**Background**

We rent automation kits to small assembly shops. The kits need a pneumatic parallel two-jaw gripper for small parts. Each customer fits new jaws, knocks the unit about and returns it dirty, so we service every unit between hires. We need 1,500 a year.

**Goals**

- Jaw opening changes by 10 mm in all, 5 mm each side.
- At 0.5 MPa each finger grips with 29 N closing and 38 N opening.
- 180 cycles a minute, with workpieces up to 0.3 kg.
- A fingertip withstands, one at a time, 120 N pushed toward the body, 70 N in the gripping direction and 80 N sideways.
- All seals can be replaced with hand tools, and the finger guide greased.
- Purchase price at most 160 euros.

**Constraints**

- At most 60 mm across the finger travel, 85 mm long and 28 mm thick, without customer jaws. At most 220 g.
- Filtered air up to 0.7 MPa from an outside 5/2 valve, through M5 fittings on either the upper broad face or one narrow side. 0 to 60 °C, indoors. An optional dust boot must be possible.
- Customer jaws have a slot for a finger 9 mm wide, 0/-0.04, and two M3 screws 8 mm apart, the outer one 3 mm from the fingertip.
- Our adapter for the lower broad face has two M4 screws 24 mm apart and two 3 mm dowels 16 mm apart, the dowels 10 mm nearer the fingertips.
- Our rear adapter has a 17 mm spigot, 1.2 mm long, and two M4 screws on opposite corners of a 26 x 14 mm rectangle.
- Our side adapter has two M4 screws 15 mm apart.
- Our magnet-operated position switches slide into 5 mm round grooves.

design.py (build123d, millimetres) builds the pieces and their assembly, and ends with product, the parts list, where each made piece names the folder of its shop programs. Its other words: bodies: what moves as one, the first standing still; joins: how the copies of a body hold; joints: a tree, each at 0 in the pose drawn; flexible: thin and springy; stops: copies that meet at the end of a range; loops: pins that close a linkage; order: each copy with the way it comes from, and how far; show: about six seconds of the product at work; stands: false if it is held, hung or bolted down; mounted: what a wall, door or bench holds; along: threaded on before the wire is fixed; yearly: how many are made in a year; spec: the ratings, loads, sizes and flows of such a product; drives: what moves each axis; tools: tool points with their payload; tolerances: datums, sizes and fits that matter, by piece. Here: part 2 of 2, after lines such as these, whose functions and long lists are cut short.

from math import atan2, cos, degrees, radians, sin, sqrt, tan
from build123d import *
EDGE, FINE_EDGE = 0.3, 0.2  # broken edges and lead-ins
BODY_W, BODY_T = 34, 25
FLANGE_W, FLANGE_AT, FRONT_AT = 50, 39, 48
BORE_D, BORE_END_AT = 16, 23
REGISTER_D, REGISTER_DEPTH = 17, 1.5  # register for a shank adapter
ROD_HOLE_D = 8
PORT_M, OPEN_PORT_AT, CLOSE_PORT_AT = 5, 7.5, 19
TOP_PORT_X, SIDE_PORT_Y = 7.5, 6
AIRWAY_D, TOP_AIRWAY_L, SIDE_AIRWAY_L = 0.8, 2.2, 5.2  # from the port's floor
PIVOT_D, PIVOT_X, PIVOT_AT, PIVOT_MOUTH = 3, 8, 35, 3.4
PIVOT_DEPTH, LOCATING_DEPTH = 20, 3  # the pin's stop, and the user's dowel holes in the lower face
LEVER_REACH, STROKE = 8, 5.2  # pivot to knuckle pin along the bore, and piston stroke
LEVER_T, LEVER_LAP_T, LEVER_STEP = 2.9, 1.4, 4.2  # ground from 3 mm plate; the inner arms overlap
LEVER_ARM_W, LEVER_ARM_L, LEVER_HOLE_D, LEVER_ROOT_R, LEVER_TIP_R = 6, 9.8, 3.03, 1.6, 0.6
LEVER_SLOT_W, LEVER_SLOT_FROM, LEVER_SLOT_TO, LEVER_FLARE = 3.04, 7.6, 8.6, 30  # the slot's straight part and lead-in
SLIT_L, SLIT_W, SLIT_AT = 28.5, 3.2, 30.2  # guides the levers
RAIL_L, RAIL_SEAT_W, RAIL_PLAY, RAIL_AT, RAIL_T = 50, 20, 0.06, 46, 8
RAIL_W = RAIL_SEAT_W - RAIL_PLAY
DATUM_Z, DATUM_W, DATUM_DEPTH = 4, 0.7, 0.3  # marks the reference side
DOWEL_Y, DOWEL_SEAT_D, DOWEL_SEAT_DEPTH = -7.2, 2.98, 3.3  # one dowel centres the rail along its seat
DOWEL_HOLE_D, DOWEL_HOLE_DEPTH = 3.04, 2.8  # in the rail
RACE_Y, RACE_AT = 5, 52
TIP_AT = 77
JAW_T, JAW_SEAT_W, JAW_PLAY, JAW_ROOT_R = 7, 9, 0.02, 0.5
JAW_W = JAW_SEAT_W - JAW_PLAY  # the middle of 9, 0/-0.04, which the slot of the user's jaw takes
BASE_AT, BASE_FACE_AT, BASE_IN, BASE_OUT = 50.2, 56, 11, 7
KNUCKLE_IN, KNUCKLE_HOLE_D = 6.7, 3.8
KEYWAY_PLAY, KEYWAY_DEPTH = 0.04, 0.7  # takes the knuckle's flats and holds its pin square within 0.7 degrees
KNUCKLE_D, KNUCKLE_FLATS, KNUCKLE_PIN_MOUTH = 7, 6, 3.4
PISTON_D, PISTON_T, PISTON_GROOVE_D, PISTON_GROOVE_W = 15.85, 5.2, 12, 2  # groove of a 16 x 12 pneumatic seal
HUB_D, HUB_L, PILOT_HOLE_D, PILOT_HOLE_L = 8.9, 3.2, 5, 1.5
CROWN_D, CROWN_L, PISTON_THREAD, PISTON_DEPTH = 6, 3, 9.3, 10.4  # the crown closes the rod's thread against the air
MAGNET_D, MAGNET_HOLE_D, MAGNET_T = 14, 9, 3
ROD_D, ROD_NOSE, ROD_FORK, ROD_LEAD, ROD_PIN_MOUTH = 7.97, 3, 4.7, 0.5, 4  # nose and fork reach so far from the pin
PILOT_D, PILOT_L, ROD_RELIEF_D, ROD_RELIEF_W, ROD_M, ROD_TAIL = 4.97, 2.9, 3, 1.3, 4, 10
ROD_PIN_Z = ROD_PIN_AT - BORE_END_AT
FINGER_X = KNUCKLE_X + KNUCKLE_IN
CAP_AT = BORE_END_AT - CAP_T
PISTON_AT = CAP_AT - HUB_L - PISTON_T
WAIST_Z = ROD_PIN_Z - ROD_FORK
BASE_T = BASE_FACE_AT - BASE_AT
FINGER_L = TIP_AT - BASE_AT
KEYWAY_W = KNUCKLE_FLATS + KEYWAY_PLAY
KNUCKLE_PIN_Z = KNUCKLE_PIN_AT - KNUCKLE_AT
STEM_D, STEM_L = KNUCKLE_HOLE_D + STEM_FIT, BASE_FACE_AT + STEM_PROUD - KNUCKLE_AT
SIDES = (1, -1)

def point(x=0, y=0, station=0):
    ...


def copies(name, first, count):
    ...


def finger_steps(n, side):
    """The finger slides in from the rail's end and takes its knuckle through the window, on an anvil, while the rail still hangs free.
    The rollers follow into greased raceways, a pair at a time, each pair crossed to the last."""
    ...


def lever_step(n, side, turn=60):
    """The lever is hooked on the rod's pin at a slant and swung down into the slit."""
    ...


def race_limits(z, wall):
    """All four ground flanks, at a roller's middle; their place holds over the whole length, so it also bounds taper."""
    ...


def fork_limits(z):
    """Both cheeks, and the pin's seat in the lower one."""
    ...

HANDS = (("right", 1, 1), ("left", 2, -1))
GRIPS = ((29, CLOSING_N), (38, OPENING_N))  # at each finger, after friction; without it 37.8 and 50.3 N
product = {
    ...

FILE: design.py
    # Grease: lithium soap, NLGI 2, rust-inhibited and fit for NBR. It goes on the bore, rod, rod guide and all seals,
    # on the levers with their pins and slots, and on raceways and rollers; the guide is greased again in service.
    "order": [
        {"put": ["Body-1"]},
        {"put": ["Dowel pin-1"], "from": [0, -1, 0], "travel": 8},
        {"put": ["Rod seal-1"], "from": [0, 1, 0], "travel": 30},
        {"group": "piston", "steps": [
            {"put": ["Piston rod-1"]},
            {"put": ["Cross pin-1"], "from": [0, 0, 1], "travel": 10},  # with a drift whose shoulder stops in the countersink
            {"put": ["Magnet cap-1"], "from": [0, 1, 0], "travel": 14},
            {"put": ["Magnet-1"], "from": [0, 1, 0], "travel": 12},
            {"put": ["Piston-1"], "from": [0, 1, 0], "travel": 12},
            {"put": ["Piston seal-1"], "from": [0, 1, 0], "travel": 8}]},
        {"put": ["@piston"], "from": [0, 1, 0], "travel": 45},  # turned by its spanner holes until the fork lies along the slit
        *[lever_step(n, side) for _, n, side in HANDS],
        {"put": copies("Pivot pin", 1, 2), "from": [0, 0, 1], "travel": 25},
        {"put": copies("Set screw", 1, 2), "from": [0, -1, 0], "travel": 15},
        {"group": "cover", "steps": [
            {"put": ["Rear cover-1"]},
            {"put": ["Cover O-ring-1"], "from": [0, -1, 0], "travel": 8}]},
        {"put": ["@cover"], "from": [0, 1, 0], "travel": 12},
        {"put": ["Retaining ring-1"], "from": [0, 1, 0], "travel": 6},
        {"group": "guide", "steps": [{"put": ["Rail-1"]}, *[step for _, n, side in HANDS for step in finger_steps(n, side)]]},
        {"put": ["@guide"], "from": [0, -1, 0], "travel": 15},  # piston forward, fingers out against the windows' ends
        {"put": copies("Rail screw", 1, 4), "from": [0, 1, 0], "travel": 14},
        {"put": copies("Gasket", 1, 2), "from": [-1, 0, 0], "travel": 5},
        {"put": copies("Port plug", 1, 2), "from": [-1, 0, 0], "travel": 8},
        {"put": ["Label-1"], "from": [0, 0, 1], "travel": 5},
    ],
    "show": [
        {"move": {"piston": STROKE}, "seconds": 1.2}, {"move": {"piston": STROKE}, "seconds": 0.6},
        {"move": {"piston": 0}, "seconds": 1.2},
        *[{"move": {"piston": end}, "seconds": 0.5} for end in (STROKE, 0) * 3],
    ],
    "tolerances": {  # after anodising or hardening
        "Body": {"general": "ISO 2768-mK", "datums": [[0, RAIL_SEAT_W / 3, RAIL_AT], [0, BORE_D / 2, BORE_END_AT / 2], [PIVOT_X, BODY_T / 4, PIVOT_AT]],
                 "features": [{"at": [0, BORE_D / 2, BORE_END_AT / 2], "size": "H8", "ra": 0.4},
                              {"at": [0, ROD_HOLE_D / 2, SLIT_AT - 1], "size": "H8", "position": 0.02, "ra": 0.8},
                              {"at": [0, REGISTER_D / 2, REGISTER_DEPTH / 2], "size": [0, 0.05]},
                              *[{"at": [i * PIVOT_X, y, PIVOT_AT], "size": [0, 0.02], "position": 0.06}
                                for i in SIDES for y in (BODY_T / 4, (LOCATING_DEPTH - BODY_T) / 2)],
                              {"at": [0, DOWEL_Y, RAIL_AT - DOWEL_SEAT_DEPTH / 2], "size": [0, 0.015], "position": 0.04},
                              *[{"at": [0, j * RAIL_SEAT_W / 2, RAIL_AT + 1], "place": 0.02} for j in SIDES],
                              *[{"at": [PIVOT_X, j * SLIT_W / 2, SLIT_AT + 1], "place": 0.05} for j in SIDES]]},
        "Rail": {"general": "ISO 2768-mK", "datums": [[0, RAIL_W / 3, 0], [0, RAIL_W / 2, DATUM_Z / 2], [0, DOWEL_Y, DOWEL_HOLE_DEPTH / 2]],
                 "features": [{"at": [0, -RAIL_W / 2, DATUM_Z / 2], "place": 0.01},
                              {"at": [0, DOWEL_Y, DOWEL_HOLE_DEPTH / 2], "size": "H7", "position": 0.02},
                              *race_limits(RACE_AT - RAIL_AT, 1)]},
        "Finger": {"general": "ISO 2768-mK", "datums": [[0, JAW_W / 2, BASE_T], [-JAW_T / 2, 0, FINGER_L - 1], [-KNUCKLE_IN, 0, BASE_T / 2]],
                   "features": [{"at": [0, -JAW_W / 2, BASE_T], "place": 0.01},
                                {"at": [-KNUCKLE_IN, 0, BASE_T / 2], "size": "H6", "position": 0.01},
                                *[{"at": [-KNUCKLE_IN, j * KEYWAY_W / 2, (EDGE + KEYWAY_DEPTH) / 2], "place": 0.005} for j in SIDES],
                                *race_limits(RACE_AT - BASE_AT, -1)]},
        "Knuckle": {"general": "ISO 2768-fH", "datums": [[KNUCKLE_FLATS / 2, 0, 0], [STEM_D / 2, 0, STEM_L / 2]],
                    "features": [{"at": [STEM_D / 2, 0, STEM_L / 2], "size": "h5"},
                                 *[{"at": [0, j * KNUCKLE_FLATS / 2, -1], "place": 0.01} for j in SIDES],
                                 *fork_limits(KNUCKLE_PIN_Z)]},
        "Piston rod": {"general": "ISO 2768-fH", "datums": [[ROD_D / 2, 0, WAIST_Z / 2], [(ROD_D + PILOT_D) / 4, 0, 0]],
                       "features": [{"at": [ROD_D / 2, 0, WAIST_Z / 2], "size": "h6", "ra": 0.2}, *fork_limits(ROD_PIN_Z)]},
        "Lever": {"general": "ISO 2768-mK", "datums": [[0, LEVER_ROOT_R + 1, 0], [0, 0, LEVER_T / 2]],
                  "features": [{"at": [0, 0, LEVER_T / 2], "size": "H6"}, {"at": [0, LEVER_ROOT_R + 1, LEVER_T], "place": 0.01},
                               *[{"at": [i * LEVER_SLOT_W / 2, LEVER_REACH, LEVER_T / 2], "place": 0.005, "ra": 0.4} for i in SIDES],
                               *[{"at": [-PIVOT_X, j * LEVER_SLOT_W / 2, LEVER_LAP_T / 2], "place": 0.005, "ra": 0.4} for j in SIDES]]},
        "Piston": {"general": "ISO 2768-fH", "datums": [[(HUB_D + PILOT_HOLE_D) / 4, 0, PISTON_T + HUB_L], [PILOT_HOLE_D / 2, 0, PISTON_T + HUB_L - 1]],
                   "features": [{"at": [PISTON_GROOVE_D / 2, 0, PISTON_T / 2], "size": "h9", "ra": 0.8}]},
    },
    "stands": False,
    "mounted": ["Body-1"],
    "spec": {
        "size": [FLANGE_W, TIP_AT, BODY_T],
        "grams": 180,
        "celsius": [0, 60],
        "mates": [["Body-1", "M5"], ["Body-1", "M4"], ["Finger-1", "M3"], ["Finger-2", "M3"]],
        "work": [{"drive": "piston", "by": "fluid", "out": f"{hand} finger", "travel": 5, "newtons": grip, "rated": thrust}
                 for hand, _, _ in HANDS for grip, thrust in GRIPS],
        "loads": [
            {"in": "Body-1", "bar": 7},
            {"on": "Finger-1", "newtons": 120, "way": [0, 1, 0], "at": point(FINGER_X, 0, TIP_AT)},
            {"on": "Finger-1", "newtons": 70, "way": [1, 0, 0], "at": point(FINGER_X, 0, TIP_AT)},  # the grip at 0.7 MPa
            {"on": "Finger-2", "newtons": 80, "way": [0, 0, -1], "at": point(-FINGER_X, 0, TIP_AT)},  # 2 N m on the guide
        ],
        "flows": [
            {"of": "air", "bar": 7, "in": point(TOP_PORT_X, BODY_T / 2 - 2, OPEN_PORT_AT), "out": point(0, -(BORE_D + CROWN_D) / 4, PISTON_AT - STROKE / 2), "bore": AIRWAY_D},
            {"of": "air", "bar": 7, "in": point(-TOP_PORT_X, BODY_T / 2 - 2, CLOSE_PORT_AT), "out": point(0, -(BORE_D + MAGNET_D) / 4, CAP_AT), "bore": AIRWAY_D},
        ],
    },
}
